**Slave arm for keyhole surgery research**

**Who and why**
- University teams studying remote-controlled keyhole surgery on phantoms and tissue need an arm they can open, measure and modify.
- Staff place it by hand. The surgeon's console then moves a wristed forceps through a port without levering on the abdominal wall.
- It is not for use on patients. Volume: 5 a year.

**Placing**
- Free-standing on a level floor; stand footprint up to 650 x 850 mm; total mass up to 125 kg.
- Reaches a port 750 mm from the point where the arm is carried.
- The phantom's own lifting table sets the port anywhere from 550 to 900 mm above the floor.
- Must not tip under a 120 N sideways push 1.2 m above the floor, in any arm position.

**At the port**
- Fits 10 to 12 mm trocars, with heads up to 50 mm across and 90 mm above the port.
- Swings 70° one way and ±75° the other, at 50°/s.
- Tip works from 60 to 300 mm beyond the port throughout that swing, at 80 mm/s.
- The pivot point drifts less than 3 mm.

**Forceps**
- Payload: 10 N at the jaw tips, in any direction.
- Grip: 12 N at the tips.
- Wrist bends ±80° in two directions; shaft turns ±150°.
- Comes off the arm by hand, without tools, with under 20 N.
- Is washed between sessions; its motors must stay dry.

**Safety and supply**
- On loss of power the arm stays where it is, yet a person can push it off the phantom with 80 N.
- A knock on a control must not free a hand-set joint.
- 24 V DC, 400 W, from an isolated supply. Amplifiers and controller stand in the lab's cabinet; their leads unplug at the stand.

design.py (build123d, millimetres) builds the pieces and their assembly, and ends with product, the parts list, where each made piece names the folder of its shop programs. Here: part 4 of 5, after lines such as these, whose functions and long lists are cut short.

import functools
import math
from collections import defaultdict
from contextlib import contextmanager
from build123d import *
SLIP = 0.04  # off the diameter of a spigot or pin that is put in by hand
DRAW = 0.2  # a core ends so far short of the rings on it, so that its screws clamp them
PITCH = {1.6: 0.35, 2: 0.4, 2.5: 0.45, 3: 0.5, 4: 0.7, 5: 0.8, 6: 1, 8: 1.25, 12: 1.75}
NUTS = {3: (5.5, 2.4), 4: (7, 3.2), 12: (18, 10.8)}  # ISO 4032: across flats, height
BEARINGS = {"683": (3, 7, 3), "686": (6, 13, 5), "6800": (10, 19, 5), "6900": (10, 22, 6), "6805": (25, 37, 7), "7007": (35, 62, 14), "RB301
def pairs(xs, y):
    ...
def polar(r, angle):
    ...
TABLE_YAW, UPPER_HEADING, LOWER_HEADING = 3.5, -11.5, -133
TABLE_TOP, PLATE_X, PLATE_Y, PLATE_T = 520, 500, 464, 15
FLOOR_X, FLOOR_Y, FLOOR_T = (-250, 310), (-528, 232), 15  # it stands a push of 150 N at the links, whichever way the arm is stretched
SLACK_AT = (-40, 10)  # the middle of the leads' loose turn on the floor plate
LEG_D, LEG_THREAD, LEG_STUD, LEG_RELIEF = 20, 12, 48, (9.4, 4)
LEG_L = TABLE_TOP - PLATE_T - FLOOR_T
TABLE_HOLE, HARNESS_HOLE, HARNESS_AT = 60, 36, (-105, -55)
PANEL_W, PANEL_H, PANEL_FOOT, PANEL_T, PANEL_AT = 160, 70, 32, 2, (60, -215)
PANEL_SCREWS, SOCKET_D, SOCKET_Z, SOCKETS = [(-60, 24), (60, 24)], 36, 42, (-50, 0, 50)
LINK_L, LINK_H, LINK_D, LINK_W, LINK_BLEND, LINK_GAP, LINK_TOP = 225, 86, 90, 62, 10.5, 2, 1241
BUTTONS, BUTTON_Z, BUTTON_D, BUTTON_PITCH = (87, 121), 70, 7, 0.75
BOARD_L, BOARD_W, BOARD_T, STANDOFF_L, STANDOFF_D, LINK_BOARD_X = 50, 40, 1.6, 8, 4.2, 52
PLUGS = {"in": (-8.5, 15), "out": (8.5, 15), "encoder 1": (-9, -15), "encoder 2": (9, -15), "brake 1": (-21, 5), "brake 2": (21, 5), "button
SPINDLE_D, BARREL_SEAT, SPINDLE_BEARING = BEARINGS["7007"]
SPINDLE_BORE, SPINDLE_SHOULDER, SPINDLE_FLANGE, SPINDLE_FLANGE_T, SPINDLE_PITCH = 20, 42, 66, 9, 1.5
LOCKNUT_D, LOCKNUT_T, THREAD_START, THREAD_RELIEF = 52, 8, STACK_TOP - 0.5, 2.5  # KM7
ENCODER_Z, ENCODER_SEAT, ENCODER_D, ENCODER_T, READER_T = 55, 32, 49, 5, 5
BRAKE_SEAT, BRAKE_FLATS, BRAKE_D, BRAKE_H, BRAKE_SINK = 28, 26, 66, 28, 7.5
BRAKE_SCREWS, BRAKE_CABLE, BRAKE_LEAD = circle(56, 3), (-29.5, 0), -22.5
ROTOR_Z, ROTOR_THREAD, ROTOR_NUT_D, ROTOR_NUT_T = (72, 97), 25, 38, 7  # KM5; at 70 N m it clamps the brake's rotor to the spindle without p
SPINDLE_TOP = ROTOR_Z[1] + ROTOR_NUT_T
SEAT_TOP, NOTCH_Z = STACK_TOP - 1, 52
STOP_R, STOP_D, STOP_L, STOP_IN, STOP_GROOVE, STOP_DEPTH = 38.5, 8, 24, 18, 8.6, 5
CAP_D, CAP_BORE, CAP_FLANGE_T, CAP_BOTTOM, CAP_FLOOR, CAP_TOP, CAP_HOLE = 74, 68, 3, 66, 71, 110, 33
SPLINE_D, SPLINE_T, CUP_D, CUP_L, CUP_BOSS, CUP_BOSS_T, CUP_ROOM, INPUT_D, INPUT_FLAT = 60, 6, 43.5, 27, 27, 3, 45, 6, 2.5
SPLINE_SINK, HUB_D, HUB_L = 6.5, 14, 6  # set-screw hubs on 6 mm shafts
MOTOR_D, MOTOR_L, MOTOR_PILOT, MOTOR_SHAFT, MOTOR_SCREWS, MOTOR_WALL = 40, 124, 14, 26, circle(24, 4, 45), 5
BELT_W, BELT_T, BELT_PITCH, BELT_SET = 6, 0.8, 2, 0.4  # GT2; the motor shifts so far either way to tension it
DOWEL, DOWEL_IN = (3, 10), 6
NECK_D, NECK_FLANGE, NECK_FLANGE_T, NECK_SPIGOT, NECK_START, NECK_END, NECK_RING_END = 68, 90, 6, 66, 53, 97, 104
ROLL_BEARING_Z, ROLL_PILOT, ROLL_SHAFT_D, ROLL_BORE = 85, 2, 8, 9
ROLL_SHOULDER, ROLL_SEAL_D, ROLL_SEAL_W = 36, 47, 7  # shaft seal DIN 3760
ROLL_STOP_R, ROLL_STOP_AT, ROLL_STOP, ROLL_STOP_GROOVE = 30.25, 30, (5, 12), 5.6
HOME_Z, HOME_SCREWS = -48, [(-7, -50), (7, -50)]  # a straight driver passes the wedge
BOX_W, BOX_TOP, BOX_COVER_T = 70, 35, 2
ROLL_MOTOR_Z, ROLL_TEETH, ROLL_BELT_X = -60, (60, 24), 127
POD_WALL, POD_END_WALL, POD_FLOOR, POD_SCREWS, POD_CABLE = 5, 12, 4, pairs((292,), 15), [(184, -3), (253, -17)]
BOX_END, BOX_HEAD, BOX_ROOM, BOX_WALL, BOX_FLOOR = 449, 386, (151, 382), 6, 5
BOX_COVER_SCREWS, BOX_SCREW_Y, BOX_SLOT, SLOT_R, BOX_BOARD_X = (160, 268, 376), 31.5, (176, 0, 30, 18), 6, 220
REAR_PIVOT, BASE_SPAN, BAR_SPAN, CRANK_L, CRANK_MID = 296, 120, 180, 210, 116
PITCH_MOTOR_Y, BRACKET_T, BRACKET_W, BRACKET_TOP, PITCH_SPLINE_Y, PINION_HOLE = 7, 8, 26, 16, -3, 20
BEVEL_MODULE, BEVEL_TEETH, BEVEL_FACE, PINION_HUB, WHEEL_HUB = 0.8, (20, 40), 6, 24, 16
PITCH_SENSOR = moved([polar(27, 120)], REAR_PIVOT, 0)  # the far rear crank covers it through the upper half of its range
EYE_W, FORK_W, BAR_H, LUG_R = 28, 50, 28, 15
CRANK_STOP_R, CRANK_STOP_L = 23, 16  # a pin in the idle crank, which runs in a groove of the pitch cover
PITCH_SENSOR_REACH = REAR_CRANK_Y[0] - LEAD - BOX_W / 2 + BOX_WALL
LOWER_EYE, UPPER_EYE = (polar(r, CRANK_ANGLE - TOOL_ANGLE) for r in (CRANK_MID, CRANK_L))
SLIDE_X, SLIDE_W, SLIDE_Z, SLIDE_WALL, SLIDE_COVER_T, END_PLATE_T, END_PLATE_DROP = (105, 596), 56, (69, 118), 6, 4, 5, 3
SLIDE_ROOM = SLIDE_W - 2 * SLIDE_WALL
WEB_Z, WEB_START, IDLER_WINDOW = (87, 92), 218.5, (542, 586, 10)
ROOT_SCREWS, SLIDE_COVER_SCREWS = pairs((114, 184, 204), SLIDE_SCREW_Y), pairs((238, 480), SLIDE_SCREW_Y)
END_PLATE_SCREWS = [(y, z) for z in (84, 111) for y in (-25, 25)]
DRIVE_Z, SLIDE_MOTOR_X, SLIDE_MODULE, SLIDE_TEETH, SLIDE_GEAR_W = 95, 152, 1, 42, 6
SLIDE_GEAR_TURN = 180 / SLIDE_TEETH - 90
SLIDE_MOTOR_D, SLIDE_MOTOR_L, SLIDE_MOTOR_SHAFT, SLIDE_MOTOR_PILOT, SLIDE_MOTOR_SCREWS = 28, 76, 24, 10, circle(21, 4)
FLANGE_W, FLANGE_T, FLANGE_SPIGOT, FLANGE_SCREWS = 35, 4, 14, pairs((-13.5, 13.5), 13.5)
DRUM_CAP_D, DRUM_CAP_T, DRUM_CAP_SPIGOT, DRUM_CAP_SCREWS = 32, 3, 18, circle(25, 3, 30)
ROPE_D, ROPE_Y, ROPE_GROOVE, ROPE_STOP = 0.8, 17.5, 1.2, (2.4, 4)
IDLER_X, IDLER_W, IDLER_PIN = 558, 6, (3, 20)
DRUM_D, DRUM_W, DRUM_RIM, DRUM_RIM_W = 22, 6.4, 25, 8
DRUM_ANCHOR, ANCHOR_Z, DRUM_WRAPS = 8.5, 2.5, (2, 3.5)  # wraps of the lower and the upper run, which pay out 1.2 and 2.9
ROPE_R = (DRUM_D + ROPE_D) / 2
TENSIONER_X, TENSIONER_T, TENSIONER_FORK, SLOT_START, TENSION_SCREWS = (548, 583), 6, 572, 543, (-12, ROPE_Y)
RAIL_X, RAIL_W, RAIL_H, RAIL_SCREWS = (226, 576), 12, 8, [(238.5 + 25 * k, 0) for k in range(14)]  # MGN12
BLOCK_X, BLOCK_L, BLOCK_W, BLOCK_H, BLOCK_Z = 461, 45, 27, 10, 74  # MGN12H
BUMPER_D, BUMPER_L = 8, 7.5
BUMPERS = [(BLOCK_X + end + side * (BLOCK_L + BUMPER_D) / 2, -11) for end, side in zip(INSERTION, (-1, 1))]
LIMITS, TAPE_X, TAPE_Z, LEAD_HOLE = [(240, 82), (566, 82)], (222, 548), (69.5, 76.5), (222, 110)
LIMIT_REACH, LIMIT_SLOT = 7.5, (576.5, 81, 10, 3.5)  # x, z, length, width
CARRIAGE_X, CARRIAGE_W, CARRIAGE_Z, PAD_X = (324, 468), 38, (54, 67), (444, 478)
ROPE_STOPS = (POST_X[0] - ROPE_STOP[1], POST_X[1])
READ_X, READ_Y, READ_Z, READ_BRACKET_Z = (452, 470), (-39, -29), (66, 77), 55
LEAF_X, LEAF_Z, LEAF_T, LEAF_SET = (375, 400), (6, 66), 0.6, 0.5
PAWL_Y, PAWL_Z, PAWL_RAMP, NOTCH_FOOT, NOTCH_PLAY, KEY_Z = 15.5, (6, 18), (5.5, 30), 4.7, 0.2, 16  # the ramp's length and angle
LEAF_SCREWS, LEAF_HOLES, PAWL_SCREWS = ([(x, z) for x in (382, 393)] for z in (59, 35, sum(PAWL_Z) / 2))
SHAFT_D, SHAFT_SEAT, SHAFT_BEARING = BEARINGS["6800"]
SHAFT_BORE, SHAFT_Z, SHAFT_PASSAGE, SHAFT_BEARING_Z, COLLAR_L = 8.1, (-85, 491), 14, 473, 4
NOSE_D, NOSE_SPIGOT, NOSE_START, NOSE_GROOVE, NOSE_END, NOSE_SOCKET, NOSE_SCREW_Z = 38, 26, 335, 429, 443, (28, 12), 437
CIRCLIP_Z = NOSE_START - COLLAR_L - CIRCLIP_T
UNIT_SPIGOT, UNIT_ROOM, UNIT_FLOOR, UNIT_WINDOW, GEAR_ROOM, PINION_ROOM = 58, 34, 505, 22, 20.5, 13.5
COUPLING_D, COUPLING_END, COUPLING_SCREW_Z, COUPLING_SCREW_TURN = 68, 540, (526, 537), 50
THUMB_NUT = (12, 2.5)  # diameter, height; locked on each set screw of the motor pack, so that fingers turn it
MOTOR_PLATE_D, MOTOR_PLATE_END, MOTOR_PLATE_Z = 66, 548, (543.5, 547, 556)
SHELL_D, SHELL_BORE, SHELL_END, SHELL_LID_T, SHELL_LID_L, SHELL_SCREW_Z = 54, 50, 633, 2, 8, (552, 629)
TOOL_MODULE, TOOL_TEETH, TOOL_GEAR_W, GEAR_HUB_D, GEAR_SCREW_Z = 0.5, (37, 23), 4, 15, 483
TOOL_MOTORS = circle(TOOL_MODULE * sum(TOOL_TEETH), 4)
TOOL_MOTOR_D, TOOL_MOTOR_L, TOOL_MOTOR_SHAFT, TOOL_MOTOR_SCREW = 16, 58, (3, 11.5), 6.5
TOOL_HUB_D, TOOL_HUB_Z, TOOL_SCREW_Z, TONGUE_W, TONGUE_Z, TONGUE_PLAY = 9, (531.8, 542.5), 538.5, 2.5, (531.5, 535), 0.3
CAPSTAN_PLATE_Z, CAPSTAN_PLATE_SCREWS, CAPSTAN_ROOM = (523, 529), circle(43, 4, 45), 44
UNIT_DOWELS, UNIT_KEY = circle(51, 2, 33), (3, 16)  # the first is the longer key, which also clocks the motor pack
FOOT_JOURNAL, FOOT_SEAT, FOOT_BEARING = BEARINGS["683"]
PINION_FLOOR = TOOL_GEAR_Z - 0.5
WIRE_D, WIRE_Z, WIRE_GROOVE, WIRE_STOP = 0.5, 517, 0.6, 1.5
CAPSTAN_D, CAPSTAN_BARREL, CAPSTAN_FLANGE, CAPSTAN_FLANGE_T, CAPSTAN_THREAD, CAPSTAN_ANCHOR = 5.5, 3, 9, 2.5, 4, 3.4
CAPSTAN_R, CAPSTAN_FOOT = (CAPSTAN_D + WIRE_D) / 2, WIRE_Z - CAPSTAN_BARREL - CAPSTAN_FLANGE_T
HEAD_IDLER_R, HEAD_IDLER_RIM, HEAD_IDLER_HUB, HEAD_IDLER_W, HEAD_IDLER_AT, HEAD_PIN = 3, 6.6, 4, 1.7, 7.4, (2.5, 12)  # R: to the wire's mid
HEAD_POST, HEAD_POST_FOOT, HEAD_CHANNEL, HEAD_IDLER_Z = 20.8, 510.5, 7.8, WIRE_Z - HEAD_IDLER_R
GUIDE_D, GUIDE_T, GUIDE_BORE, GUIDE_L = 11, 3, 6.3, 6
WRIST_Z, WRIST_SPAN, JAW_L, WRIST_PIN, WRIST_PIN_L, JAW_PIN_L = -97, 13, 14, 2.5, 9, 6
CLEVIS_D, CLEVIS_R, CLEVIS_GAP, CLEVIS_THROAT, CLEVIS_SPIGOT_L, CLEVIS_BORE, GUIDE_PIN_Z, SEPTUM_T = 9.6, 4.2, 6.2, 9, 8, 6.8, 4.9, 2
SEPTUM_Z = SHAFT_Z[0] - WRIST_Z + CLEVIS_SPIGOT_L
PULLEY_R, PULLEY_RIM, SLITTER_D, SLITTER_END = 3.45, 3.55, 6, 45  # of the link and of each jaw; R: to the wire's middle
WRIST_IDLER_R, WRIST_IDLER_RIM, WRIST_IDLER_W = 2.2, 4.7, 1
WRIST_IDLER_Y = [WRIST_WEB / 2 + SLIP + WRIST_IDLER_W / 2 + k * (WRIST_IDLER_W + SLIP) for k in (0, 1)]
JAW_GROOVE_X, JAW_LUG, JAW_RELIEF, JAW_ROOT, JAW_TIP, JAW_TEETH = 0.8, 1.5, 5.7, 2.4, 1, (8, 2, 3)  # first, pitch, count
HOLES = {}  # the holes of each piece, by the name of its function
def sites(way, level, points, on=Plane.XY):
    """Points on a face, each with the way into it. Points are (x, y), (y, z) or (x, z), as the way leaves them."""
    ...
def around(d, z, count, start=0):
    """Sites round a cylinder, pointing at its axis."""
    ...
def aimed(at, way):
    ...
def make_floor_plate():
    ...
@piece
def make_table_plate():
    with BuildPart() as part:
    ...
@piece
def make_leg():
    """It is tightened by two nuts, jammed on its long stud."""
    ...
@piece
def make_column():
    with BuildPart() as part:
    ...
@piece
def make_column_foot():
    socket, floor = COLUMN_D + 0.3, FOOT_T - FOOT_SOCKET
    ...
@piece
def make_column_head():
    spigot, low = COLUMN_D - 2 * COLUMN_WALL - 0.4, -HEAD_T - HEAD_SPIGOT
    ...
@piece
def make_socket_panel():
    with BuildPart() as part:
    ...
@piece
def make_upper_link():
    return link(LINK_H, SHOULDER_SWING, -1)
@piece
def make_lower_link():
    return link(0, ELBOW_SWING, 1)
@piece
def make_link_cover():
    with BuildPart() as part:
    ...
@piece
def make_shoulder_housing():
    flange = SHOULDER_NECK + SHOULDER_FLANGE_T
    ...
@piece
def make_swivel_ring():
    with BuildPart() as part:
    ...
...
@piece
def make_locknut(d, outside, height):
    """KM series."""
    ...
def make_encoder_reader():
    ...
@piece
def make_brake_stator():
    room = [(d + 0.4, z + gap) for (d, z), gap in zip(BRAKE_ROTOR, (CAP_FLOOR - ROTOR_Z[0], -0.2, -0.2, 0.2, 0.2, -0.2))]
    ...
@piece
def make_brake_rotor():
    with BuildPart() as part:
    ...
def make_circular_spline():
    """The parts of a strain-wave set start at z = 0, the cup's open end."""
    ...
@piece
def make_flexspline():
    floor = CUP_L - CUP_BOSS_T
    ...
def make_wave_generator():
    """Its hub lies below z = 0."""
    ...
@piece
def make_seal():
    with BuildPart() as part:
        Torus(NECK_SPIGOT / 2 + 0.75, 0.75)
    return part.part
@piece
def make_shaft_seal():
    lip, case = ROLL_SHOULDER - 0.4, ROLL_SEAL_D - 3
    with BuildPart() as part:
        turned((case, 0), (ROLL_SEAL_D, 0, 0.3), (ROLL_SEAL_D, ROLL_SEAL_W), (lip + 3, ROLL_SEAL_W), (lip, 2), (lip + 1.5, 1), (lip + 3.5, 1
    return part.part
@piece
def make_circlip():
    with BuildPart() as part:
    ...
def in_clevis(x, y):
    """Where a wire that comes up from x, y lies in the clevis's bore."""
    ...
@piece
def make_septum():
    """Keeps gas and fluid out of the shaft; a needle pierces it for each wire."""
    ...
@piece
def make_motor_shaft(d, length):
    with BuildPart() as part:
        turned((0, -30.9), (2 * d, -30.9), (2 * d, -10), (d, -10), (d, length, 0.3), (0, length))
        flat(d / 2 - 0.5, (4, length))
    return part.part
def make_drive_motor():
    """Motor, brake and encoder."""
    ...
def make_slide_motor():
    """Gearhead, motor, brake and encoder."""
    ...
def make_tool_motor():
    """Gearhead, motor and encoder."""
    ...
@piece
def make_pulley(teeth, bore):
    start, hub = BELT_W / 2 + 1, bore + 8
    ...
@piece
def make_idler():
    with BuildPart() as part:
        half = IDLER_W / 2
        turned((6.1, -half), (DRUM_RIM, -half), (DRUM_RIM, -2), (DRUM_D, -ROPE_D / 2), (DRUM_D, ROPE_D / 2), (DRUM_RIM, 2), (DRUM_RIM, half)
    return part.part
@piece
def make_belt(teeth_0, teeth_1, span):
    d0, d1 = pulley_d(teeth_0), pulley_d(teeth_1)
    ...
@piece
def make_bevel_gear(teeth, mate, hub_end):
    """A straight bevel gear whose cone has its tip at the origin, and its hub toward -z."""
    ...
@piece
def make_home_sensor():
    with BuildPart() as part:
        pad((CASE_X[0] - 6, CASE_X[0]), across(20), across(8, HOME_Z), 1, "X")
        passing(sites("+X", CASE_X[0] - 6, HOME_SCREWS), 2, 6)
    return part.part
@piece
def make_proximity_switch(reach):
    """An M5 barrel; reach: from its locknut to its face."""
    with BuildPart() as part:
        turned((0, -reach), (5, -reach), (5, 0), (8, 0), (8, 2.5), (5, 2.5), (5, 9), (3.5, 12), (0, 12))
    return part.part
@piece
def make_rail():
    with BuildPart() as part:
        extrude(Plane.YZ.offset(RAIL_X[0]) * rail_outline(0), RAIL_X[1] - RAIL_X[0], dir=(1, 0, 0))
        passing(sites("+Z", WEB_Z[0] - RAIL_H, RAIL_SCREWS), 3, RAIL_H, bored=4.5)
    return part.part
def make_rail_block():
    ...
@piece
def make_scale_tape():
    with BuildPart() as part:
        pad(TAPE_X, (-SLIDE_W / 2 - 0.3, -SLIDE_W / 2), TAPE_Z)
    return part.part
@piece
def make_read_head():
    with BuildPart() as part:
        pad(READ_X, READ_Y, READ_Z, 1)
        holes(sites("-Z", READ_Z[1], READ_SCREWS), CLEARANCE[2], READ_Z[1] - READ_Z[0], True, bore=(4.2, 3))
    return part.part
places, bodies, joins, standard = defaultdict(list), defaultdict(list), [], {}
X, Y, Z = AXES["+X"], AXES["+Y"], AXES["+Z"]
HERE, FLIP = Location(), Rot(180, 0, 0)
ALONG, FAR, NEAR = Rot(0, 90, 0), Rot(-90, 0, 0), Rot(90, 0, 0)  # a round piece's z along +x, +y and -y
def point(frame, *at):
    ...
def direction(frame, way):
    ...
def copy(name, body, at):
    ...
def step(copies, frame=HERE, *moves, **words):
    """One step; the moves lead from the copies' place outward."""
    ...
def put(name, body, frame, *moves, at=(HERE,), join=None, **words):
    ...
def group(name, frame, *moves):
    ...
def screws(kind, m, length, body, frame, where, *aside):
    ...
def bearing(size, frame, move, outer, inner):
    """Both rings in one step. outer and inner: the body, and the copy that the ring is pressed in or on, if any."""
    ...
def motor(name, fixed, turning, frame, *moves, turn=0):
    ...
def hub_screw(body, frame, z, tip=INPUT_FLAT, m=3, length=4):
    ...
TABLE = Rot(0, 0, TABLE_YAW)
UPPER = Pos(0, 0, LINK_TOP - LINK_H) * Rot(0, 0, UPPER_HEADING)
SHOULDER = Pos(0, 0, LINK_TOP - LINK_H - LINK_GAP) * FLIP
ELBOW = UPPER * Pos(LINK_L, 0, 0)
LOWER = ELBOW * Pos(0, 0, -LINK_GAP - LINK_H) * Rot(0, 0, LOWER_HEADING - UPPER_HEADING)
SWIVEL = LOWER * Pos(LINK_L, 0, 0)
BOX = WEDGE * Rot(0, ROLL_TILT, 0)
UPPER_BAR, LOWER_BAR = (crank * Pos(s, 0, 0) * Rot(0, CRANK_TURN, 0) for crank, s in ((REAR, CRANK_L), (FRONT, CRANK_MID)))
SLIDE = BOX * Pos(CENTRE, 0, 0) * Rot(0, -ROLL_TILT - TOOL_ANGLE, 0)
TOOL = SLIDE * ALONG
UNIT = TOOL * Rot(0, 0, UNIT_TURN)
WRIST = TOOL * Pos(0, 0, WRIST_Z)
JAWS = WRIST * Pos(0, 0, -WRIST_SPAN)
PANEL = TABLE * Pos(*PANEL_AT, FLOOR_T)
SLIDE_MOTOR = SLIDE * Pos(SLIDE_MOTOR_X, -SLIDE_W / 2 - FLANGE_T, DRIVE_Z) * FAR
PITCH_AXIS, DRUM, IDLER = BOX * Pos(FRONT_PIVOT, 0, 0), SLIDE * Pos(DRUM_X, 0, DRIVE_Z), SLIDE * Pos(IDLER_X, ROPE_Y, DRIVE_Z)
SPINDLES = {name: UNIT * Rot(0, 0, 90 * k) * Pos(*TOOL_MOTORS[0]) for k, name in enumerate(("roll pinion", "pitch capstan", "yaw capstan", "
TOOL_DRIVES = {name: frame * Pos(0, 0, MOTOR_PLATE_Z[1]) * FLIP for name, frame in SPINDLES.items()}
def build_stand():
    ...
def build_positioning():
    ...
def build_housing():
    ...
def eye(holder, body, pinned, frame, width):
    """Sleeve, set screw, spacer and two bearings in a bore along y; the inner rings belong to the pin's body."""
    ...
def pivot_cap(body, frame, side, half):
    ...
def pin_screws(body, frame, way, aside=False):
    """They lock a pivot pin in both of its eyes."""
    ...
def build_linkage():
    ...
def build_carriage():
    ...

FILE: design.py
def build_slide_drive():
    half, width = SLIDE_ROOM / 2, BEARINGS["686"][2]
    gear = SLIDE_MOTOR * Pos(0, 0, FLANGE_T + SLIDE_WALL) * Rot(0, 0, SLIDE_GEAR_TURN)
    drum = DRUM * FAR * Rot(0, 0, -90)
    with group("slide motor", SLIDE, -Y * 35):
        flange = SLIDE * Pos(SLIDE_MOTOR_X, -SLIDE_W / 2, DRIVE_Z) * NEAR
        put("Motor flange", "slide", flange)
        motor("Slide motor", "slide", "slide rotor", SLIDE_MOTOR, -Z * 35, turn=SLIDE_GEAR_TURN)
        screws("Flat", 2.5, 8, "slide", flange, sites("+Z", 0, SLIDE_MOTOR_SCREWS))
    screws("Cap", 3, 8, "slide", flange, sites("-Z", FLANGE_T, FLANGE_SCREWS))
    put("Slide gear", "slide rotor", gear, Z * 16, Vector(*polar(60, -90 - SLIDE_GEAR_TURN)))
    hub_screw("slide rotor", gear, 1 + SLIDE_GEAR_W + HUB_L / 2)
    put("Slide gear", "drum", drum * Pos(0, 0, -half), Z * 7, X * 60)
    pulley = drum * Pos(0, 0, ROPE_Y) * FLIP
    put("Rope drum", "drum", pulley, X * 60)
    put("Drum shaft", "drum", drum, Z * 70)
    hub_screw("drum", drum, 1 + SLIDE_GEAR_W + HUB_L / 2 - half)
    hub_screw("drum", pulley, (DRUM_RIM_W + HUB_L) / 2)
    for name, side in (("near", NEAR), ("far", FAR)):
        face = DRUM * side * Pos(0, 0, SLIDE_W / 2)
        with group(name + " drum cap", face, Z * 20):
            bearing("686", face * Pos(0, 0, -SLIDE_WALL), -Z * 15, ("slide", put("Drum cap", "slide", face)), ("drum", None))
        screws("Flat", 2.5, 8, "slide", face, sites("-Z", DRUM_CAP_T, DRUM_CAP_SCREWS))
    put("Tensioner", "slide", SLIDE, X * 60)
    step([copy("Idler hub", "slide", IDLER * FAR * Pos(0, 0, -IDLER_W / 2 - 0.45)), copy("Idler", "idler", IDLER * FAR)], SLIDE, Z * 50)
    put("Idler pin", "slide", SLIDE * Pos(IDLER_X, SLIDE_W / 2, DRIVE_Z) * NEAR, -Z * 25, join=("Tensioner-1", "press"))
    put("End plate", "slide", SLIDE, X * 15)
    screws("Cap", 2.5, 10, "slide", SLIDE, sites("-X", SLIDE_X[1] + END_PLATE_T, END_PLATE_SCREWS))
    put("Jam nut", "slide", SLIDE, Z * 30, at=[Pos(TENSIONER_X[1], y, DRIVE_Z) * ALONG * Rot(0, 0, 90) for y in TENSION_SCREWS])
    screws("Cap", 3, 25, "slide", SLIDE, sites("-X", SLIDE_X[1] + END_PLATE_T, [(y, DRIVE_Z) for y in TENSION_SCREWS]))

def build_slide():
    eyes = [(bar, SLIDE * Pos(x, 0, z), frame) for bar, (x, z), frame in (("upper bar", UPPER_EYE, UPPER_BAR * Pos(BASE_SPAN + BAR_SPAN, 0, 0)), ("lower bar", LOWER_EYE, LOWER_BAR * Pos(BAR_SPAN, 0, 0)))]
    with group("slide", BOX, X * 80):
        body = put("Slide body", "slide", SLIDE)
        put("Rail", "slide", SLIDE, -Z * 30)
        screws("Cap", 3, 8, "slide", SLIDE, sites("+Z", WEB_Z[0] - RAIL_H + 4.5, RAIL_SCREWS))
        put("Rail block", "carriage", SLIDE, X * 180)
        put("Bumper", "slide", SLIDE, -Z * 30, at=[Pos(*p, WEB_Z[0] - BUMPER_L) for p in BUMPERS])
        screws("Button", 3, 12, "slide", SLIDE, sites("+Z", WEB_Z[0] - BUMPER_L, BUMPERS))
        put("Limit switch", "slide", SLIDE, -Y * 20, at=[Pos(x, -SLIDE_W / 2, z) * NEAR for x, z in LIMITS])
        put("Cable bush", "slide", SLIDE, -Y * 10, at=Pos(LEAD_HOLE[0], -SLIDE_W / 2, LEAD_HOLE[1]) * FAR, join=(body, "glue"))
        put("Scale tape", "slide", SLIDE, -Y * 10, join=(body, "glue"))
        build_carriage()
        build_slide_drive()
        with group("slide root", SLIDE, Z * 60):
            root = put("Slide root", "slide", SLIDE)
            for bar, frame, _ in eyes:
                eye(root, "slide", bar, frame, EYE_W)
        put("Slide cover", "slide", SLIDE, Z * 15)
        screws("Flat", 2.5, 10, "slide", SLIDE, sites("-Z", SLIDE_Z[1] + SLIDE_COVER_T, ROOT_SCREWS + SLIDE_COVER_SCREWS))
    for bar, _, frame in eyes:
        put("Pivot shim", bar, frame, -Z * 30 if bar == "lower bar" else Z * 30, at=[side * Pos(0, 0, EYE_W / 2) for side in (FAR, NEAR)])
        put("Pivot pin", bar, frame * FAR, Z * 60)
        for side in (FAR, NEAR):
            pivot_cap(bar, frame, side, FORK_W / 2)
        pin_screws(bar, frame, "-Z", aside=bar == "lower bar")


def build_wrist(shaft):
    put("Septum", "shaft", WRIST, -Z * 15, at=Pos(0, 0, SEPTUM_Z), join=(shaft, "glue"))
    with group("wrist", WRIST, -Z * 15):
        clevis = put("Clevis", "shaft", WRIST, join=(shaft, "glue"))
        link_copy = put("Wrist link", "wrist", WRIST, -Z * 15)
        for z in (GUIDE_PIN_Z, 0):
            for y in WRIST_IDLER_Y:
                put("Wrist idler", "shaft", WRIST, X * 10, at=[Pos(0, side * y, z) * FAR for side in (-1, 1)])
            put("Wrist pin", "shaft", WRIST, Y * 12, at=Pos(0, -WRIST_PIN_L / 2, z) * FAR, join=(clevis, "press"))
        put("Jaw", "yaw jaw", JAWS, Y * 10)
        put("Jaw", "grip jaw", JAWS * Rot(0, 0, 180), Y * 10)
        put("Jaw pin", "wrist", JAWS * ALONG, Z * 10, at=Pos(0, 0, -JAW_PIN_L / 2), join=(link_copy, "press"))


def build_capstans(housing):
    """The wires are strung and tightened at the end of this, while the housing's windows are open."""
    top, width = CAPSTAN_PLATE_Z[1], BEARINGS["686"][2]
    for name, frame in SPINDLES.items():
        geared = name == "roll pinion"
        bearing("683", frame * Pos(0, 0, (PINION_FLOOR if geared else UNIT_FLOOR) - FOOT_BEARING), Z * 45, ("carriage", housing), (name, None))
        if geared:
            put("Roll pinion", name, frame, Z * 45)
            continue
        with group(name, frame, Z * 25):
            put("Capstan", name, frame)
            put("Capstan drum", name, frame, -Z * 20)
            put("Capstan nut", name, frame, -Z * 15, at=Pos(0, 0, CAPSTAN_FOOT - NUTS[CAPSTAN_THREAD][1]))
    with group("capstan plate", UNIT, Z * 30):
        plate = put("Capstan plate", "carriage", UNIT)
        for name, spot in zip(("Key pin", "Dowel"), UNIT_DOWELS):
            put(name, "carriage", UNIT, Z * 15, at=Pos(*spot, top - DOWEL[1]), join=(plate, "press"))
        for k in (1, 2, 3):
            axle = UNIT * Rot(0, 0, 90 * k) * Pos(HEAD_IDLER_AT, 0, HEAD_IDLER_Z)
            for side in (FAR, NEAR):
                put("Head idler", "carriage", axle, -Z * 10, at=side * Pos(0, 0, CAPSTAN_R))
            put("Head pin", "carriage", axle, Y * 20, at=FAR * Pos(0, 0, -HEAD_PIN[1] / 2), join=(plate, "press"))
    screws("Flat", 3, 12, "carriage", UNIT, sites("-Z", top, CAPSTAN_PLATE_SCREWS))
    for name, frame in SPINDLES.items():
        bearing("686", frame * Pos(0, 0, top - width), Z * 15, ("carriage", plate), (name, None))


def build_motor_pack():
    """The upper three set screws of the coupling ring free it, turned by their knurled nuts. The forceps then go to be washed without it, and their jaws and wrist go limp."""
    with group("motor pack", UNIT, Z * 30):
        put("Motor plate", "carriage", UNIT)
        for name, frame in TOOL_DRIVES.items():
            motor("Tool motor", "carriage", name, frame, -Z * 30)
            screws("Cap", 1.6, 6, "carriage", frame, sites("-Z", MOTOR_PLATE_Z[1] - MOTOR_PLATE_Z[0], pairs((0,), TOOL_MOTOR_SCREW)))
        for name, frame in SPINDLES.items():
            with group(name + " dog", frame, -Z * 20):
                put("Drive dog", name, frame)
                hub_screw(name, frame, TOOL_SCREW_Z, TOOL_MOTOR_SHAFT[0] / 2 - 0.5, 3, 3)
        put("Motor shell", "carriage", UNIT, Z * 90)
        put("Shell lid", "carriage", UNIT, Z * 15)
        for z in SHELL_SCREW_Z:
            screws("Flat", 2.5, 6, "carriage", UNIT, around(SHELL_D, z, 4, 45))
    for site in around(COUPLING_D - SLIP + 6, COUPLING_SCREW_Z[1], 3, COUPLING_SCREW_TURN):
        screws("Set", 3, 8, "carriage", UNIT, [site])
        put("Thumb nut", "carriage", UNIT, site[1] * -5, at=aimed(*site) * Pos(0, 0, -THUMB_NUT[1]), join=(bodies["carriage"][-1], "glue"))


def build_instrument():
    long = Z * (SHAFT_Z[1] - SHAFT_Z[0] + 40)
    with group("instrument", TOOL, long):
        nose = put("Nose", "carriage", TOOL)
        bearing("6900", TOOL * Pos(0, 0, NOSE_START), -Z * 15, ("carriage", nose), ("shaft", None))
        housing = put("Capstan housing", "carriage", UNIT, Z * 25)
        screws("Set", 4, 5, "carriage", TOOL, around(NOSE_D - SLIP, NOSE_SCREW_Z, 4, 0))
        bearing("6800", TOOL * Pos(0, 0, SHAFT_BEARING_Z), Z * 55, ("carriage", housing), ("shaft", None))
        with group("shaft", TOOL, long):
            shaft = put("Shaft", "shaft", TOOL)
            put("Roll gear", "shaft", UNIT, Z * 20, join=(shaft, "glue"))
            hub_screw("shaft", UNIT, GEAR_SCREW_Z, (SHAFT_D - SLIP / 2) / 2, 2.5, 3)
            put("Wire guide", "shaft", TOOL, Z * 15, at=Pos(0, 0, SHAFT_Z[1]), join=(shaft, "glue"))
        put("Shaft collar", "shaft", TOOL, -Z * 440, at=Pos(0, 0, NOSE_START - COLLAR_L), join=(shaft, "glue"))
        put("Circlip", "shaft", TOOL, -Z * 440, at=Pos(0, 0, CIRCLIP_Z))
        build_wrist(shaft)
        build_capstans(housing)
        put("Capstan cover", "carriage", UNIT, Z * 45)
        put("Coupling ring", "carriage", UNIT, Z * 25)
        screws("Set", 3, 5, "carriage", UNIT, around(COUPLING_D - SLIP, COUPLING_SCREW_Z[0], 3, COUPLING_SCREW_TURN + 60))
        build_motor_pack()
    for name, frame, block in (("Detent", SLIDE, SLIDE), ("Pawl", SLIDE * Pos(sum(LEAF_X), 0, 0) * Rot(0, 0, 180), SLIDE * Pos(0, 0, sum(PAWL_Z)) * FLIP)):
        with group(name.lower() + " leaf", frame, Y * 20):
            put("Latch leaf", "carriage", frame)
            put(name, "carriage", block, -Y * 10)
            screws("Button", 3, 4, "carriage", frame, sites("-Y", CARRIAGE_W / 2 + LEAF_T, PAWL_SCREWS))
        screws("Cap", 2.5, 6, "carriage", frame, sites("-Y", CARRIAGE_W / 2 + LEAF_T, LEAF_SCREWS))


for build in (build_stand, build_positioning, build_housing, build_linkage, build_slide, build_instrument):
    build()


# ================================================================ Cables. Their ways inside, and under the table

BLACK_LEAD, GREEN_LEAD, RIBBON, ROPE, CORE = "black rubber", "#13805c plastic", "#d9d2d4 plastic", "stainless steel", 1.3


def way(body, frame, *points, side=X, bent=False):
    """Points that a cable passes, or corners that it is bent round; side: where its neighbours lie."""
    return [(body, (frame * Pos(*p)).position, Vector(direction(frame, Vector(side).normalized())), bent) for p in points]


def duct(body, frame, *points, side=Y):
    return way(body, frame, *points, side=side, bent=True)


def beside(stops, by):
    return [(body, at + side * by, side, bent) for body, at, side, bent in stops]


def cable(d, finish, stops):
    through = []
    for (_, before, *_), (body, at, _, bent), (_, after, *_) in zip(stops[:1] + stops, stops, stops[1:] + stops[-1:]):
        legs = at - before, after - at
        if bent and min(leg.length for leg in legs):
            setback = min(3.1 * d * math.tan(math.radians(legs[0].get_angle(legs[1]) / 2)) + 0.1, 0.49 * max(leg.length for leg in legs), 0.9 * min(leg.length for leg in legs))
            through += [(body, at + leg.normalized() * setback * sign, leg) for leg, sign in zip(legs, (-1, 1))]
        else:
            through.append((body, at, after - before))
    return {"d": d, "finish": finish, "through": [[body, [round(v, 2) for v in at], [round(v, 3) for v in heading.normalized()]] for body, at, heading in through]}


def ribbon(cores, stops):
    """stops: the way of each core, by its number."""
    return [cable(CORE, RIBBON, beside(stops(k), CORE * (k - (cores - 1) / 2))) for k in range(cores)]


def from_socket(k, x=0, z=0):
    return way("stand", PANEL * Pos(SOCKETS[k] + x, 0, SOCKET_Z + z), (0, 18, 0), (0, 40, 0), (0, 80, 12))


def slack(k, lane, end, x=0, z=0):
    """From a socket into a loose turn on the floor plate, which pays out 0.6 m or more as the arm is swung away; lane: the lead's place in the turn."""
    r = PANEL_AT[0] + SOCKETS[k] + lane - SLACK_AT[0]
    turn = TABLE * Pos(*SLACK_AT, FLOOR_T + 3.5)
    lift = {0: 2, end - 30: 4, end: 22}
    return from_socket(k, x, z)[:2] + way("stand", turn, (r, -110, 15)) + [stop for a in range(0, end + 1, 30) for stop in way("stand", turn * Rot(0, 0, a), (r, 0, lift.get(a, 0)))]


def plug(body, board, name, height):
    return duct(body, board, (*PLUGS[name], BOARD_T), (*PLUGS[name], BOARD_T + height))


def past_brake(fixed, frame, y):
    """Through the cap's floor and the brake's notch, to under the lid."""
    return duct(fixed, frame, (BRAKE_CABLE[0], y, NOTCH_Z + 4.5), (BRAKE_CABLE[0], y, CAP_TOP - 2))


def positioning_cables():
    upper, lower = (cover * Pos(LINK_BOARD_X, 0, 0) * FLIP * Pos(0, 0, STANDOFF_L) for cover in (UPPER * Pos(0, 0, LINK_H), LOWER * FLIP))
    low, high, gap, reader = NOTCH_Z + 4.5, CAP_TOP - 2, -48.5, CAP_BOTTOM - READER_T / 2
    on_brake = lambda fixed, frame: duct(fixed, frame, (BRAKE_LEAD, 2.3, high), (BRAKE_LEAD, 2.3, CAP_FLOOR + BRAKE_H))
    down_shoulder = lambda y, z: duct("upper link", UPPER, (0, -y, z)) + duct("stand", SHOULDER, (0, y, high))
    column = way("stand", HERE, (-20, -40, 200), (0, 0, 420), (0, 0, 560), (-35, 0, 900)) + way("stand", SHOULDER, (gap, 0, 160), (gap, 0, 120)) + duct("stand", SHOULDER, (gap, 0, low))
    out = [
        cable(3, BLACK_LEAD, from_socket(0, 0, 6) + column + past_brake("stand", SHOULDER, 0) + down_shoulder(0, 46)[::-1] + plug("upper link", upper, "in", 30)[::-1]),
        cable(3, BLACK_LEAD, plug("upper link", upper, "out", 20) + duct("upper link", ELBOW, (-85, 0, low)) + past_brake("upper link", ELBOW, 0)
              + duct("upper link", ELBOW, (0, 0, high)) + duct("lower link", LOWER, (0, 0, 40)) + plug("lower link", lower, "in", 30)[::-1]),
        cable(1.5, BLACK_LEAD, plug("upper link", upper, "brake 1", 22) + down_shoulder(2.3, 54) + on_brake("stand", SHOULDER)),
        cable(1.5, BLACK_LEAD, plug("upper link", upper, "encoder 1", 26) + down_shoulder(-2.3, 50) + duct("stand", SHOULDER, (BRAKE_CABLE[0], -2.3, high), (BRAKE_CABLE[0], -2.3, reader), (-24.9, -2.3, reader))),
    ]
    for body, frame, board, barrel, side, height in (("upper link", UPPER, upper, ELBOW, -1, 17), ("lower link", LOWER, lower, SWIVEL, 1, 45)):
        out += [cable(1.5, BLACK_LEAD, plug(body, board, "brake 2", height) + duct(body, barrel, (-85, 2.3, low)) + past_brake(body, barrel, 2.3) + on_brake(body, barrel)),
                cable(1.5, BLACK_LEAD, plug(body, board, "encoder 2", height) + duct(body, barrel, (-85, -3, reader), (-24.8, -3, reader)))]
        for name, x in zip(("button 1" if body == "upper link" else "button 2", "button 2"), BUTTONS):  # either button of the lower link frees the swivel
            terminal = duct(body, frame, (x, 5 * side, BUTTON_Z - 7), (x, 5 * side, BUTTON_Z), (x, (LINK_W / 2 - 19) * side, BUTTON_Z), side=X)
            out += [cable(1, GREEN_LEAD, beside(plug(body, board, name, height - 4), pole) + beside(terminal, 2.25 * pole)) for pole in (-1, 1)]
    return out


def harness(k, lane, x, y):
    """From a socket, by a loose turn, up through the hole in the table."""
    hole = TABLE * Pos(HARNESS_AT[0] + x, HARNESS_AT[1] + y, TABLE_TOP)
    return slack(k, lane, 210, x / 2, y / 2) + way("stand", hole, (0, -55, -410), (0, -25, -270), (0, -2, -120), (0, 0, -20), (0, 0, 4))


def housing_cables():
    board = BOX * Pos(BOX_BOARD_X, 0, BOX_TOP) * FLIP * Pos(0, 0, STANDOFF_L)
    (power_x, power_y), (sense_x, sense_y), tail = *POD_CABLE, BOX_ROOM[1] - BRACKET_T - MOTOR_L
    (sensor_x, sensor_z), = PITCH_SENSOR
    over_edge = way("stand", HERE, (30, -110, 85), (110, -170, 160), (140, -238, 300), (142, -249, 439), (125, -249, 515), (115, -251, 600), (116, -255, 717), (127, -261, 817))
    power = lambda k, *arch: slack(1, 5.5 * k - 22, 270, 5 * k - 2.5, 4) + beside(over_edge, 5 * k) + way("housing", BOX, *arch)
    loop = way("stand", HERE, (-78, -80, 556), (-35, -109, 552), (23, -149, 554), (86, -164, 575), (147, -189, 625), (193, -222, 698), side=(-1, 0, 2))
    rise = way("stand", HERE, (224, -254, 788)) + way("housing", BOX, (236, -46, 3), (205, -42, 44))
    into_slot = lambda x, y, z: way("housing", BOX, (x + 8, y - 16, 56), (x, y, 44)) + duct("housing", BOX, (x, y, 30), (x, y, z))
    encoder = lambda k: beside(duct("housing", BOX, (170, -6, -18), (sense_x + 3, sense_y + 3, -18), (sense_x + 3, sense_y + 3, -50)), 2 * CORE) if k < 4 else duct("housing", BOX, (170, -6, -8), (215, PITCH_MOTOR_Y, -8), (tail, PITCH_MOTOR_Y, -8))
    drape = way("stand", HERE, (45, -115, 80), (150, -170, 160), (192, -238, 300), (202, -245, 441), (193, -245, 531), (179, -247, 626), (185, -250, 731), (202, -251, 808))
    return [
        cable(5, BLACK_LEAD, power(0, (158, -55, -40), (141, -54, 12), (152, -42, 52), (174, -18, 66), (power_x, power_y, 46), (power_x, power_y, 25), (power_x, power_y, -40.2))),
        cable(5, BLACK_LEAD, power(1, (168, -60, -44), (150, -60, 11), (160, -44, 50), (178, -14, 70), (power_x, 3, 50), (power_x, 3, 25)) + duct("housing", BOX, (power_x, 3, 0), (tail, 3, 0))),
        *[cable(3, BLACK_LEAD, harness(1, 3.5 * k, 4 * k + 4, -6) + beside(loop + rise, 6 * k) + into_slot(177, 1 + 4 * k, 8 - 4 * k) + plug("housing", board, f"button {k + 1}", 15 + 4 * k)[::-1]) for k in (0, 1)],
        *[cable(2, GREEN_LEAD, harness(1, 2.5 * k + 6.5, 3 * k + 5, -1) + beside(loop, 28 + 3 * k) + beside(rise, 14 + 3 * k) + into_slot(169, 1 + 3 * k, 12) + beside(plug("housing", board, "in", 11.5), 2 * k - 1)[::-1]) for k in (0, 1)],
        cable(2, BLACK_LEAD, plug("housing", board, "brake 1", 36) + duct("housing", BOX, (sense_x - 4, sense_y + 2, -12), (sense_x - 4, sense_y + 2, -50))),
        cable(2, BLACK_LEAD, plug("housing", board, "brake 2", 14) + duct("housing", BOX, (tail, -PLUGS["brake 2"][1] + 4, 9))),
        cable(3, BLACK_LEAD, harness(1, 12, 0, -10) + beside(loop, -6) + way("housing", BOX, (312, -6, -100), (280, -2, -91), (200, 0, -90), (115, 0, -91), (93, 0, -80), (97, 0, -63), (102, 0, HOME_Z - 4))),
        cable(2, BLACK_LEAD, harness(1, 15, 11, -1) + beside(loop, 34) + beside(rise, 20) + into_slot(173, 3, sensor_z)
              + duct("housing", BOX, *[(x, y, sensor_z) for x, y in ((173, 24), (262, 24), (262, 5), (sensor_x, 5), (sensor_x, BOX_W / 2 - BOX_WALL - 12))])),
        *ribbon(8, lambda k: slack(1, -8, 270, 0, -5) + drape + way("housing", BOX, (214, -42, -8), (180, -40, 32), (172, -24, 42), (170, -8, 40)) + duct("housing", BOX, (170, -6, 30), side=X) + encoder(k)),
    ]


def slide_cables():
    climb = way("stand", HERE, (-78, -72, 592), (-2, -119, 679), (101, -205, 772), (165, -262, 836), side=(-2, 0, 3)) + way("housing", BOX, (221, -68, -1), (216, -68, 45), (208, -58, 80), side=(-1, 0, 0))
    over = way("upper bar", UPPER_BAR, (-15, -12, -82), (-6, 36, -64), (19, 46, -19), side=(-1, 0, 0.5)) + way("upper bar", UPPER_BAR, (55, 30, 18), side=Z)
    down = way("upper bar", UPPER_BAR, (85, -10, 22), (124, -38, 11), (173, -42, -11), (226, -42, -29), side=Z)
    bundle = lambda k, by: harness(2, 3.5 * k - 28, 4 * k - 10, 7) + beside(climb + over, by - 3)
    (x0, z0), (x1, z1), tip, (hx, hz) = *LIMITS, -SLIDE_W / 2 - 12, LEAD_HOLE
    inside = duct("slide", SLIDE, (hx, -40, hz), (hx, -18, hz), (590, -18, hz), (590, -18, DRIVE_Z), (590, tip - 9, DRIVE_Z), (x1, tip - 9, z1), (x1, tip, z1))
    motor_end = (SLIDE_MOTOR_X - SLIDE_MOTOR_D / 2, -SLIDE_W / 2 - FLANGE_T - SLIDE_MOTOR_L)
    drape = way("stand", HERE, (50, -130, 75), (190, -120, 130), (275, -130, 260), (292, -209, 421), (305, -243, 513), (327, -264, 582), (346, -271, 640), (345, -273, 706), (328, -273, 765))
    round_housing = way("housing", BOX, (308, -60, 36), (249, -56, 74), (226, -25, 64), (218, 15, 46)) + way("housing", BOX, (240, 48, 48), (287, 59, 60), (369, 64, 50), (440, 64, 27), (491, 32, 30), side=(0, 0, 1))
    return [
        cable(3, BLACK_LEAD, bundle(0, 0) + beside(down, 3) + way("slide", SLIDE, (118, -42, 172), (152, -44, 150), (193, -52, 130), (228, -58, 104), (x0, -54, z0 + 2), (x0, tip, z0))),
        cable(2.5, BLACK_LEAD, bundle(1, 3.5) + way("upper bar", UPPER_BAR, (90, -8, 26), (132, -36, 24), (176, -46, -14), (222, -46, -40)) + way("slide", SLIDE, (110, -46, 160), (150, -48, 140), (180, -48, 118)) + inside),
        *[cable(1.5, GREEN_LEAD, bundle(2 + k, 6 + 1.6 * k) + beside(way("upper bar", UPPER_BAR, (88, -10, 29), (128, -42, 20), (180, -48, 2), side=Z)
                + way("slide", SLIDE, (102, -50, 217), (108, -62, 150), (117, -84, 108), (motor_end[0] + 1, motor_end[1] + 24, DRIVE_Z), side=Y), 1.6 * k)) for k in (0, 1)],
        cable(4, BLACK_LEAD, bundle(4, 11) + way("upper bar", UPPER_BAR, (110, 40, 6), (160, 32, 8), (205, 20, 22), (242, -8, 27), (285, -36, 18))
              + way("slide", SLIDE, (168, -56, 109), (196, -58, 34), (250, -56, -22), (315, -55, -40)) + way("carriage", SLIDE, (386, -54, -27), (430, -56, 9), (450, -60, 48), (458, -54, 69), (BLOCK_X, READ_Y[0], 72))),
        *ribbon(6, lambda k: slack(2, -7, 270, 0, -3) + drape + round_housing + way("slide", SLIDE, (9, -20, 78), (53, -60, 69), (95, -92, 90), (motor_end[0] - 4, motor_end[1] + 6, DRIVE_Z), side=Z)),
    ]


def slide_rope():
    """One 7 x 19 steel rope, which breaks at 25 times the weight that hangs on it: from one rim of the drum past the carriage and round the idler to the other rim. Each run winds on as the other pays out."""
    post, lead = SLIDE * Pos(0, ROPE_Y, DRIVE_Z - ROPE_R), 2 * ANCHOR_Z / (sum(DRUM_WRAPS) + 0.5)
    lap = lambda body, wheel, angles, ys: [stop for a, y in zip(angles, ys) for stop in way(body, wheel * Rot(0, a, 0), (0, y, -ROPE_R))]

    def wound(side, wraps):
        steps = range(int(8 * wraps) + 1)
        return lap("drum", DRUM, [-45 * side * k for k in steps], [ROPE_Y + side * (ANCHOR_Z - lead * k / 8) for k in steps])

    lower = way("slide", DRUM, (8, ROPE_Y + ANCHOR_Z - lead * DRUM_WRAPS[0], -ROPE_R)) + way("carriage", post, *[(x + ROPE_STOP[1] * k / 2, 0, 0) for x in ROPE_STOPS for k in range(3)]) + way("slide", IDLER, (-8, 0, -ROPE_R))
    upper = way("slide", IDLER, (-8, 0, ROPE_R)) + way("slide", DRUM, (8, ROPE_Y - ANCHOR_Z + lead * DRUM_WRAPS[1], ROPE_R))
    return [cable(ROPE_D, ROPE, wound(1, DRUM_WRAPS[0]) + lower + lap("slide", IDLER, range(0, -181, -45), [0] * 5) + upper + wound(-1, DRUM_WRAPS[1])[::-1])]


def instrument_cables():
    out, tail = [], MOTOR_PLATE_Z[1] + TOOL_MOTOR_L
    trail = way("stand", HERE, (50, -145, 80), (170, -130, 85), (300, -115, 50), (440, -128, 6), (480, -130, 3), (850, -150, 3), (890, -152, 6), (1150, -175, 110), (1280, -195, 400), (1285, -205, 650), (1235, -209, 758), side=Y)
    bends = ([(-52, 38, 694), (-28, 48, 655), (-8, 49, 636), (23, 39, 629), (42, 20, 618)], [(-47, 29, 696), (-23, 27, 665), (8, 24, 652), (30, 14, 642), (39, 3, 624)])
    for n, z in enumerate((tail + 5, tail + 9)):
        def stops(k):
            x, y = TOOL_MOTORS[2 * n + k // 3]
            return (slack(2, 9 * n + 2, 270, 0, -5 - 2 * n) + beside(trail, 10 * n) + way("carriage", UNIT, *bends[n], side=(0, 1, -1)) + way("carriage", UNIT, (32, 0, z), side=Y)
                    + duct("carriage", UNIT, (23, 0, z), (x, y, z), (x, y, tail)))
        out += ribbon(6, stops)
    return out


def round_pulley(body, frame, r, start, end, y=0):
    """Points round a pulley whose axis is y; angles run from +x toward +z."""
    count = math.ceil(abs(end - start) / 25)
    return way(body, frame, *[(x, y, z) for x, z in (polar(r, start + (end - start) * k / count) for k in range(count + 1))])


def instrument_wires():
    """Each capstan winds a loop of tungsten wire rope, which takes the wrist link or a jaw along by a ball that is crimped on it in the anchor hole.

    The two strands of a jaw pass on opposite sides of the pitch pin, each in an S over two idlers. As the wrist pitches, one winds on what the other
    gives up, so the loop keeps its length."""
    out, anchor = [], -90
    crossing = math.degrees(math.asin(2 * WRIST_IDLER_R / GUIDE_PIN_Z))
    for k, (name, body, jaw) in enumerate((("pitch capstan", "wrist", 0), ("yaw capstan", "yaw jaw", 1), ("grip capstan", "grip jaw", -1)), 1):
        for side in (-1, 1):
            turn, hand = UNIT * Rot(0, 0, 90 * k), -side if jaw > 0 else side
            guide = Vector(HEAD_IDLER_AT - HEAD_IDLER_R, hand * CAPSTAN_R).normalized() * (GUIDE_BORE - WIRE_GROOVE) / 2
            head = (way(name, turn, (TOOL_MOTORS[0][0], hand * CAPSTAN_R, WIRE_Z + hand * WIRE_D / 2))
                    + round_pulley("carriage", turn * Pos(HEAD_IDLER_AT, 0, HEAD_IDLER_Z), HEAD_IDLER_R, 90, 180, hand * CAPSTAN_R)
                    + way("carriage", turn, *[(guide.X, guide.Y, SHAFT_Z[1] + z) for z in (1, -GUIDE_L)]))
            half = WRIST * Rot(0, 0, 90 - 90 * side)  # the second strand is the first, turned about the shaft
            if jaw:
                y = WRIST_IDLER_Y[jaw != side]
                entry = in_clevis(-WRIST_IDLER_R, y)
                tip = (round_pulley("shaft", half * Pos(0, 0, GUIDE_PIN_Z), WRIST_IDLER_R, 180, 180 + crossing, y) + round_pulley("shaft", half, WRIST_IDLER_R, crossing, 0, y)
                       + round_pulley(body, half * Pos(jaw * side * JAW_GROOVE_X, 0, -WRIST_SPAN) * Rot(0, 0, 90), PULLEY_R, 0, anchor))
            else:
                entry = in_clevis(PULLEY_R, 0)
                tip = way("shaft", half, (PULLEY_R, 0, 0.5)) + round_pulley(body, half, PULLEY_R, 0, anchor)[1:]
            out.append(cable(WIRE_D, ROPE, head + way("shaft", half, *[(*entry, z) for z in (SEPTUM_Z + SEPTUM_T + 1, SEPTUM_Z - 1, CLEVIS_THROAT)]) + tip))
    return out


# The controller stands in a cabinet of its own and plugs into the three sockets. Each rail has its fuse there, and the stand is earthed through socket 1.
# The controller holds all amplifiers together to 12 A, and a converter in the cabinet makes the encoders' 5 V from the 24.
# The rails come from a medical supply and float. The stop button drops the drive rail's contactor and the brake rail, so that the drives' brakes close.
#   Drive rail 24 V 20 A:   roll and pitch amplifiers (12 A peak each) - socket 2, two poles a lead - the two 5 mm cables - drive motors
#                           insertion amplifier (3 A peak) - socket 3 - green pair - slide motor
#                           four instrument amplifiers (1 A peak each) - socket 3 - two ribbons - tool motors
#   Brake rail 24 V 2 A:    socket 2 - green pair - the housing's brake board - roll and pitch brakes, released over the two 3 mm lines
#                           socket 3 - ribbon - slide brake
#   Set-up rail 24 V 2 A:   socket 1 - 3 mm trunk through shoulder and elbow - the links' brake boards - three friction brakes (0.5 A each), released by the buttons.
#                           It is live only while the cabinet's set-up pedal is held down, so a knock on a button frees nothing; the stop button doesn't drop it.
#   Sensor rail 24 V 0.1 A: roll and pitch home sensors (socket 2) and two limit switches (socket 3), on leads of their own to the controller's inputs.
#                           Wrist and jaws are homed against the ends of their travel, at low current.
#   Encoder rail 5 V 2 A:   trunk and brake boards - three absolute encoders on one RS-485 pair; ribbons - the motors' encoders; 4 mm cable - read head
cables = positioning_cables() + housing_cables() + slide_cables() + slide_rope() + instrument_cables() + instrument_wires()

# ================================================================ Product

ALU, SHEET, STEEL, SHEET_STEEL, STAINLESS = "aluminium 6061-T6", "aluminium 5052-H32", "mild steel S235", "steel DC01", "stainless steel 303"
ALLOY, SPRING, SURGICAL, BLADE_STEEL, BRONZE = "alloy steel 42CrMo4", "stainless spring steel 301", "stainless steel 316", "stainless steel 420", "phosphor bronze"
SATIN, BLACK, BRIGHT, GREY = "anodised aluminium", "black anodised", "stainless steel", "zinc steel"
MADE = {
    (STEEL, GREY): "Floor plate, Table plate, Column, Column foot, Column head",
    (STEEL, "blackened steel"): "Roll dog",
    (SHEET_STEEL, GREY): "Limit flag",
    (STAINLESS, BRIGHT): "Leg, Inner spacer, Outer spacer, Roll hub, Roll spacer, Roll shaft, Pitch shaft, Pitch hub, Hub spacer, Hub washer, Stub washer, Stub, Pivot pin, Long pin, Pivot shim, "
                         "Pivot spacer, Long spacer, Input sleeve, Input shim, Drum shaft, Rope drum, Pawl, Detent, Shaft collar, Roll pinion, Capstan, Capstan drum, Drive dog",
    (SURGICAL, BRIGHT): "Clevis, Wrist link",
    (BLADE_STEEL, BRIGHT): "Jaw",
    (ALLOY, "blackened steel"): "Spindle, Neck ring, Slide gear",
    (SHEET, SATIN): "Socket panel, Link cover, Case cover, Housing cover, Slide cover, End plate, Rope keeper",
    (ALU, SATIN): "Upper link, Lower link, Retainer, Cap lid, Wedge, Gear case, Pod, Housing, Motor bracket, Pitch cover, End cap, Drive crank, Idle crank, Rear crank, Upper bar, Lower bar, "
                  "Pivot sleeve, Long sleeve, Slide root, Slide body, Tensioner, Drum cap, Carriage, Front holder, Rear holder, Rope post, Head bracket, "
                  "Nose, Capstan housing, Capstan plate, Capstan cover, Coupling ring, Motor plate, Motor shell, Shell lid",
    (ALU, BLACK): "Shoulder housing, Swivel ring, Cap, Neck, Pivot cap, Motor flange",
    (SPRING, BRIGHT): "Latch leaf",
    (SURGICAL, "black ptfe"): "Shaft",
    (BRONZE, "bronze"): "Roll gear, Wire guide, Head idler, Wrist idler",
    ("FR4", "green plastic"): "Brake board",
}

def threads(function):
    """The tapped holes of a piece."""
    return [{"male": False, "d": h["d"], "pitch": PITCH[h["d"]], "from": list(h["at"]), "to": list(h["at"] + h["way"] * h["depth"])} for h in HOLES[function.__name__] if h["tap"]]


def thread(male, d, pitch, z0, z1):
    return {"male": male, "d": d, "pitch": pitch, "from": [0, 0, z0], "to": [0, 0, z1]}


def bought(name, grams, finish="steel", material="steel", tapped_holes=None):
    return {"bought": name, "grams": grams, "finish": finish, "material": material} | ({"threads": tapped_holes} if tapped_holes else {})


def list_pieces():
    pieces = {name: {"folder": name.lower().replace(" ", "_"), "material": material, "finish": finish} for (material, finish), names in MADE.items() for name in names.split(", ")}
    pieces["Leg"]["threads"] = [thread(True, LEG_THREAD, PITCH[LEG_THREAD], *zs) for zs in ((1 - FLOOR_T, -LEG_RELIEF[1]), (LEG_L + LEG_RELIEF[1], LEG_L + LEG_STUD))]
    pieces["Spindle"]["threads"] = [thread(True, SPINDLE_D, SPINDLE_PITCH, THREAD_START, ENCODER_Z), thread(True, ROTOR_THREAD, SPINDLE_PITCH, ROTOR_Z[1] - DRAW, SPINDLE_TOP)]
    pieces["Capstan"]["threads"] = [thread(True, CAPSTAN_THREAD, PITCH[CAPSTAN_THREAD], UNIT_FLOOR, CAPSTAN_FOOT + 1)]
    pieces["Floor plate"]["threads"] = threads(make_floor_plate)
    pieces["Latch leaf"]["flexible"] = True
    brake, reducer = "spring-applied multi-disc friction brake without backlash, 24 V 12 W, 25 N m, 66 x 28", "strain wave reducer set, size 17, 100:1, 24 N m"
    drive, slide, tool = ("DC servo motor 40 mm 24 V 150 W, 0.18 N m, with brake and encoder", "gear motor 28 mm 24 V 20 W, 35:1, 0.8 N m, with brake and encoder",
                          "gear motor 16 mm 24 V 4.5 W, 157:1, 0.4 N m, with encoder")
    idler, socket, button = "wire rope sheave 22 mm, on ball bearings", "circular panel socket M36, 61 poles of 7.5 A, keyed", "momentary push button switch 7 mm, 24 V 0.5 A"
    pulley = lambda teeth, bore, grams: bought(f"GT2 pulley, {teeth} teeth, bore {bore}", grams, "aluminium", "aluminium", [{"male": False, "d": 3, "pitch": PITCH[3], "from": [bore / 2 + 4, 0, BELT_W / 2 + 1 + HUB_L / 2], "to": [bore / 2, 0, BELT_W / 2 + 1 + HUB_L / 2]}])
    bevel = lambda teeth, hub, grams: bought(f"bevel gear, module 0.8, {teeth} teeth, hardened", grams, "blackened steel", "steel", [{"male": False, "d": 3, "pitch": PITCH[3], "from": [HUB_D / 2, 0, HUB_L / 2 - hub], "to": [INPUT_D / 2, 0, HUB_L / 2 - hub]}])
    hard_pin = lambda d, length, grams: bought(f"hardened stainless dowel pin ISO 8734 C1, {d} x {length}", grams, "stainless steel", "stainless steel")
    for which in ("inner", "outer"):
        pieces |= {f"Bearing {size} {which}": {"bought": f"BEARING {size}"} for size in ("683", "686", "6800", "6900", "6805")}
        pieces[f"Bearing 7007 {which}"] = bought("angular contact ball bearing 7007, 35 x 62 x 14", 60 if which == "inner" else 90)
        pieces[f"Bearing RB3010 {which}"] = bought("crossed roller bearing RB3010, 30 x 55 x 10", 45 if which == "inner" else 75)
    return pieces | standard | {
        "Leg washer": {"bought": "ISO7089 M12"},
        "Leg nut": {"bought": "ISO4032 M12"},
        "Jam nut": {"bought": "ISO4032 M3"},
        "Stop pin": bought(f"hardened dowel pin ISO 8734, {STOP_D} x {STOP_L}", 9.4),
        "Dowel": {"bought": "ISO2338 {}x{}".format(*DOWEL)},
        "Idler pin": {"bought": "ISO2338 {}x{}".format(*IDLER_PIN)},
        "Wrist pin": hard_pin(WRIST_PIN, WRIST_PIN_L, 0.34),  # ground to length to order
        "Jaw pin": hard_pin(WRIST_PIN, JAW_PIN_L, 0.23),
        "Head pin": hard_pin(*HEAD_PIN, 0.45),
        "Key pin": {"bought": "ISO2338 {}x{}".format(*UNIT_KEY)},
        "Capstan nut": {"bought": f"ISO4032 M{CAPSTAN_THREAD}"},
        "Thumb nut": bought("knurled thumb nut M3, {} x {}".format(*THUMB_NUT), 2.1, "stainless steel", "stainless steel", [thread(False, 3, PITCH[3], 0, THUMB_NUT[1])]),
        "Circlip": bought("circlip DIN 471, 10 x 1", 0.35, "stainless steel", "stainless steel") | {"flexible": True},
        "Septum": bought("silicone septum 8 x 2", 0.11, "white rubber", "silicone"),
        "Roll stop pin": bought("hardened dowel pin ISO 8734, {} x {}".format(*ROLL_STOP), 1.8),
        "Crank stop pin": bought(f"hardened dowel pin ISO 8734, {STOP_D} x {CRANK_STOP_L}", 6.3),
        "Roll seal": bought(f"rotary shaft seal DIN 3760, {ROLL_SHOULDER} x {ROLL_SEAL_D} x {ROLL_SEAL_W}", 6, "black rubber", "rubber NBR"),
        "Standoff": {"bought": f"STANDOFF M3x{STANDOFF_L}"},
        "Release button": bought(button, 4, "nickel", "brass", [thread(True, BUTTON_D, BUTTON_PITCH, 3, -4)]),
        "Button nut": bought("panel nut M7 x 0.75", 0.5, "nickel", "brass", [thread(False, BUTTON_D, BUTTON_PITCH, 0, 1.8)]),
        "Neck seal": {"bought": f"ORING {NECK_SPIGOT}x1.5"},
        "Socket": bought(socket, 90, "nickel", "brass", [thread(True, SOCKET_D, 1, 0, -18)]),
        "Socket nut": bought("panel nut M36 x 1", 15, "nickel", "brass", [thread(False, SOCKET_D, 1, 0, 4)]),
        "Locknut": bought("locknut KM7, M35 x 1.5", 55, tapped_holes=[thread(False, SPINDLE_D, SPINDLE_PITCH, 0, LOCKNUT_T)]),
        "Rotor nut": bought("locknut KM5, M25 x 1.5", 28, tapped_holes=[thread(False, ROTOR_THREAD, SPINDLE_PITCH, 0, ROTOR_NUT_T)]),
        "Encoder ring": bought("magnetic ring for an absolute encoder, 49 x 32 x 5", 35),
        "Encoder reader": bought("absolute encoder read head 5 V, RS-485, 50 x 34", 12, "green plastic", "plastic", threads(make_encoder_reader)),
        "Brake": bought(brake, 400, "blackened steel"),
        "Brake rotor": bought(brake, 100),
        "Circular spline": bought(reducer, 55, tapped_holes=threads(make_circular_spline)),
        "Flexspline": bought(reducer, 30),
        "Wave generator": bought(reducer, 65, tapped_holes=threads(make_wave_generator)),
        "Drive motor": bought(drive, 560, "black paint", tapped_holes=threads(make_drive_motor)),
        "Drive motor rotor": bought(drive, 27),
        "Slide motor": bought(slide, 215, "black paint", tapped_holes=threads(make_slide_motor)),
        "Slide motor rotor": bought(slide, 26),
        "Tool motor": bought(tool, 54, "black paint", tapped_holes=threads(make_tool_motor)),
        "Tool motor rotor": bought(tool, 6),
        "Roll pulley": pulley(ROLL_TEETH[0], ROLL_SHAFT_D, 26),
        "Motor pulley": pulley(ROLL_TEETH[1], INPUT_D, 6),
        "Idler": bought(idler, 7, "aluminium", "aluminium"),
        "Idler hub": bought(idler, 1.5),
        "Roll belt": bought("GT2 toothed belt, 6 wide, 206 long", 2, "black rubber", "rubber"),
        "Bevel pinion": bevel(BEVEL_TEETH[0], PINION_HUB, 12),
        "Bevel wheel": bevel(BEVEL_TEETH[1], WHEEL_HUB, 28),
        "Rail": bought("profile rail MGN12, 350 long", 225),
        "Rail block": bought("ball guide block MGN12H", 54, tapped_holes=threads(make_rail_block)),
        "Cable bush": bought("cable grommet bush 7 x 5", 0.05, "black plastic", "PA6"),
        "Table grommet": bought("cable grommet bush 36 x 16, flanged", 4.5, "black plastic", "PA6"),
        "Slot edging": bought("cable grommet edging for 2 mm sheet", 0.4, "light grey plastic", "PA6"),
        "Rope stop": bought("crimp stop for 0.8 mm wire rope", 0.13, "stainless steel", "stainless steel"),
        "Bumper": bought("rubber buffer 8 x 7.5", 1, "black rubber", "rubber"),
        "Home sensor": bought("inductive home sensor 24 V 10 mA", 4, "black plastic", "plastic"),
        "Limit switch": bought("inductive limit switch M5, 24 V 10 mA", 4, "black plastic", "steel", [thread(True, 5, PITCH[5], 0, -LIMIT_REACH)]),
        "Pitch sensor": bought("inductive home sensor M5, range 2.5 mm, 24 V 10 mA", 3.5, "black plastic", "steel", [thread(True, 5, PITCH[5], 0, -PITCH_SENSOR_REACH)]),
        "Scale tape": bought("gold-plated encoder scale tape, self-adhesive", 5, "#d9a521 paint"),
        "Read head": bought("optical encoder read head 5 V 120 mA", 8, "black paint", "aluminium"),
    }


def joint(name, on, moves, frame, axis=Z, kind="hinge", **words):
    return {"name": name, "type": kind, "on": on, "moves": moves, "at": point(frame), "axis": direction(frame, axis), **words}


def swing(total, now):
    return [-total - now, total - now]


ELBOW_FOLD, SWIVEL_TURN = LOWER_HEADING - UPPER_HEADING, -LOWER_HEADING
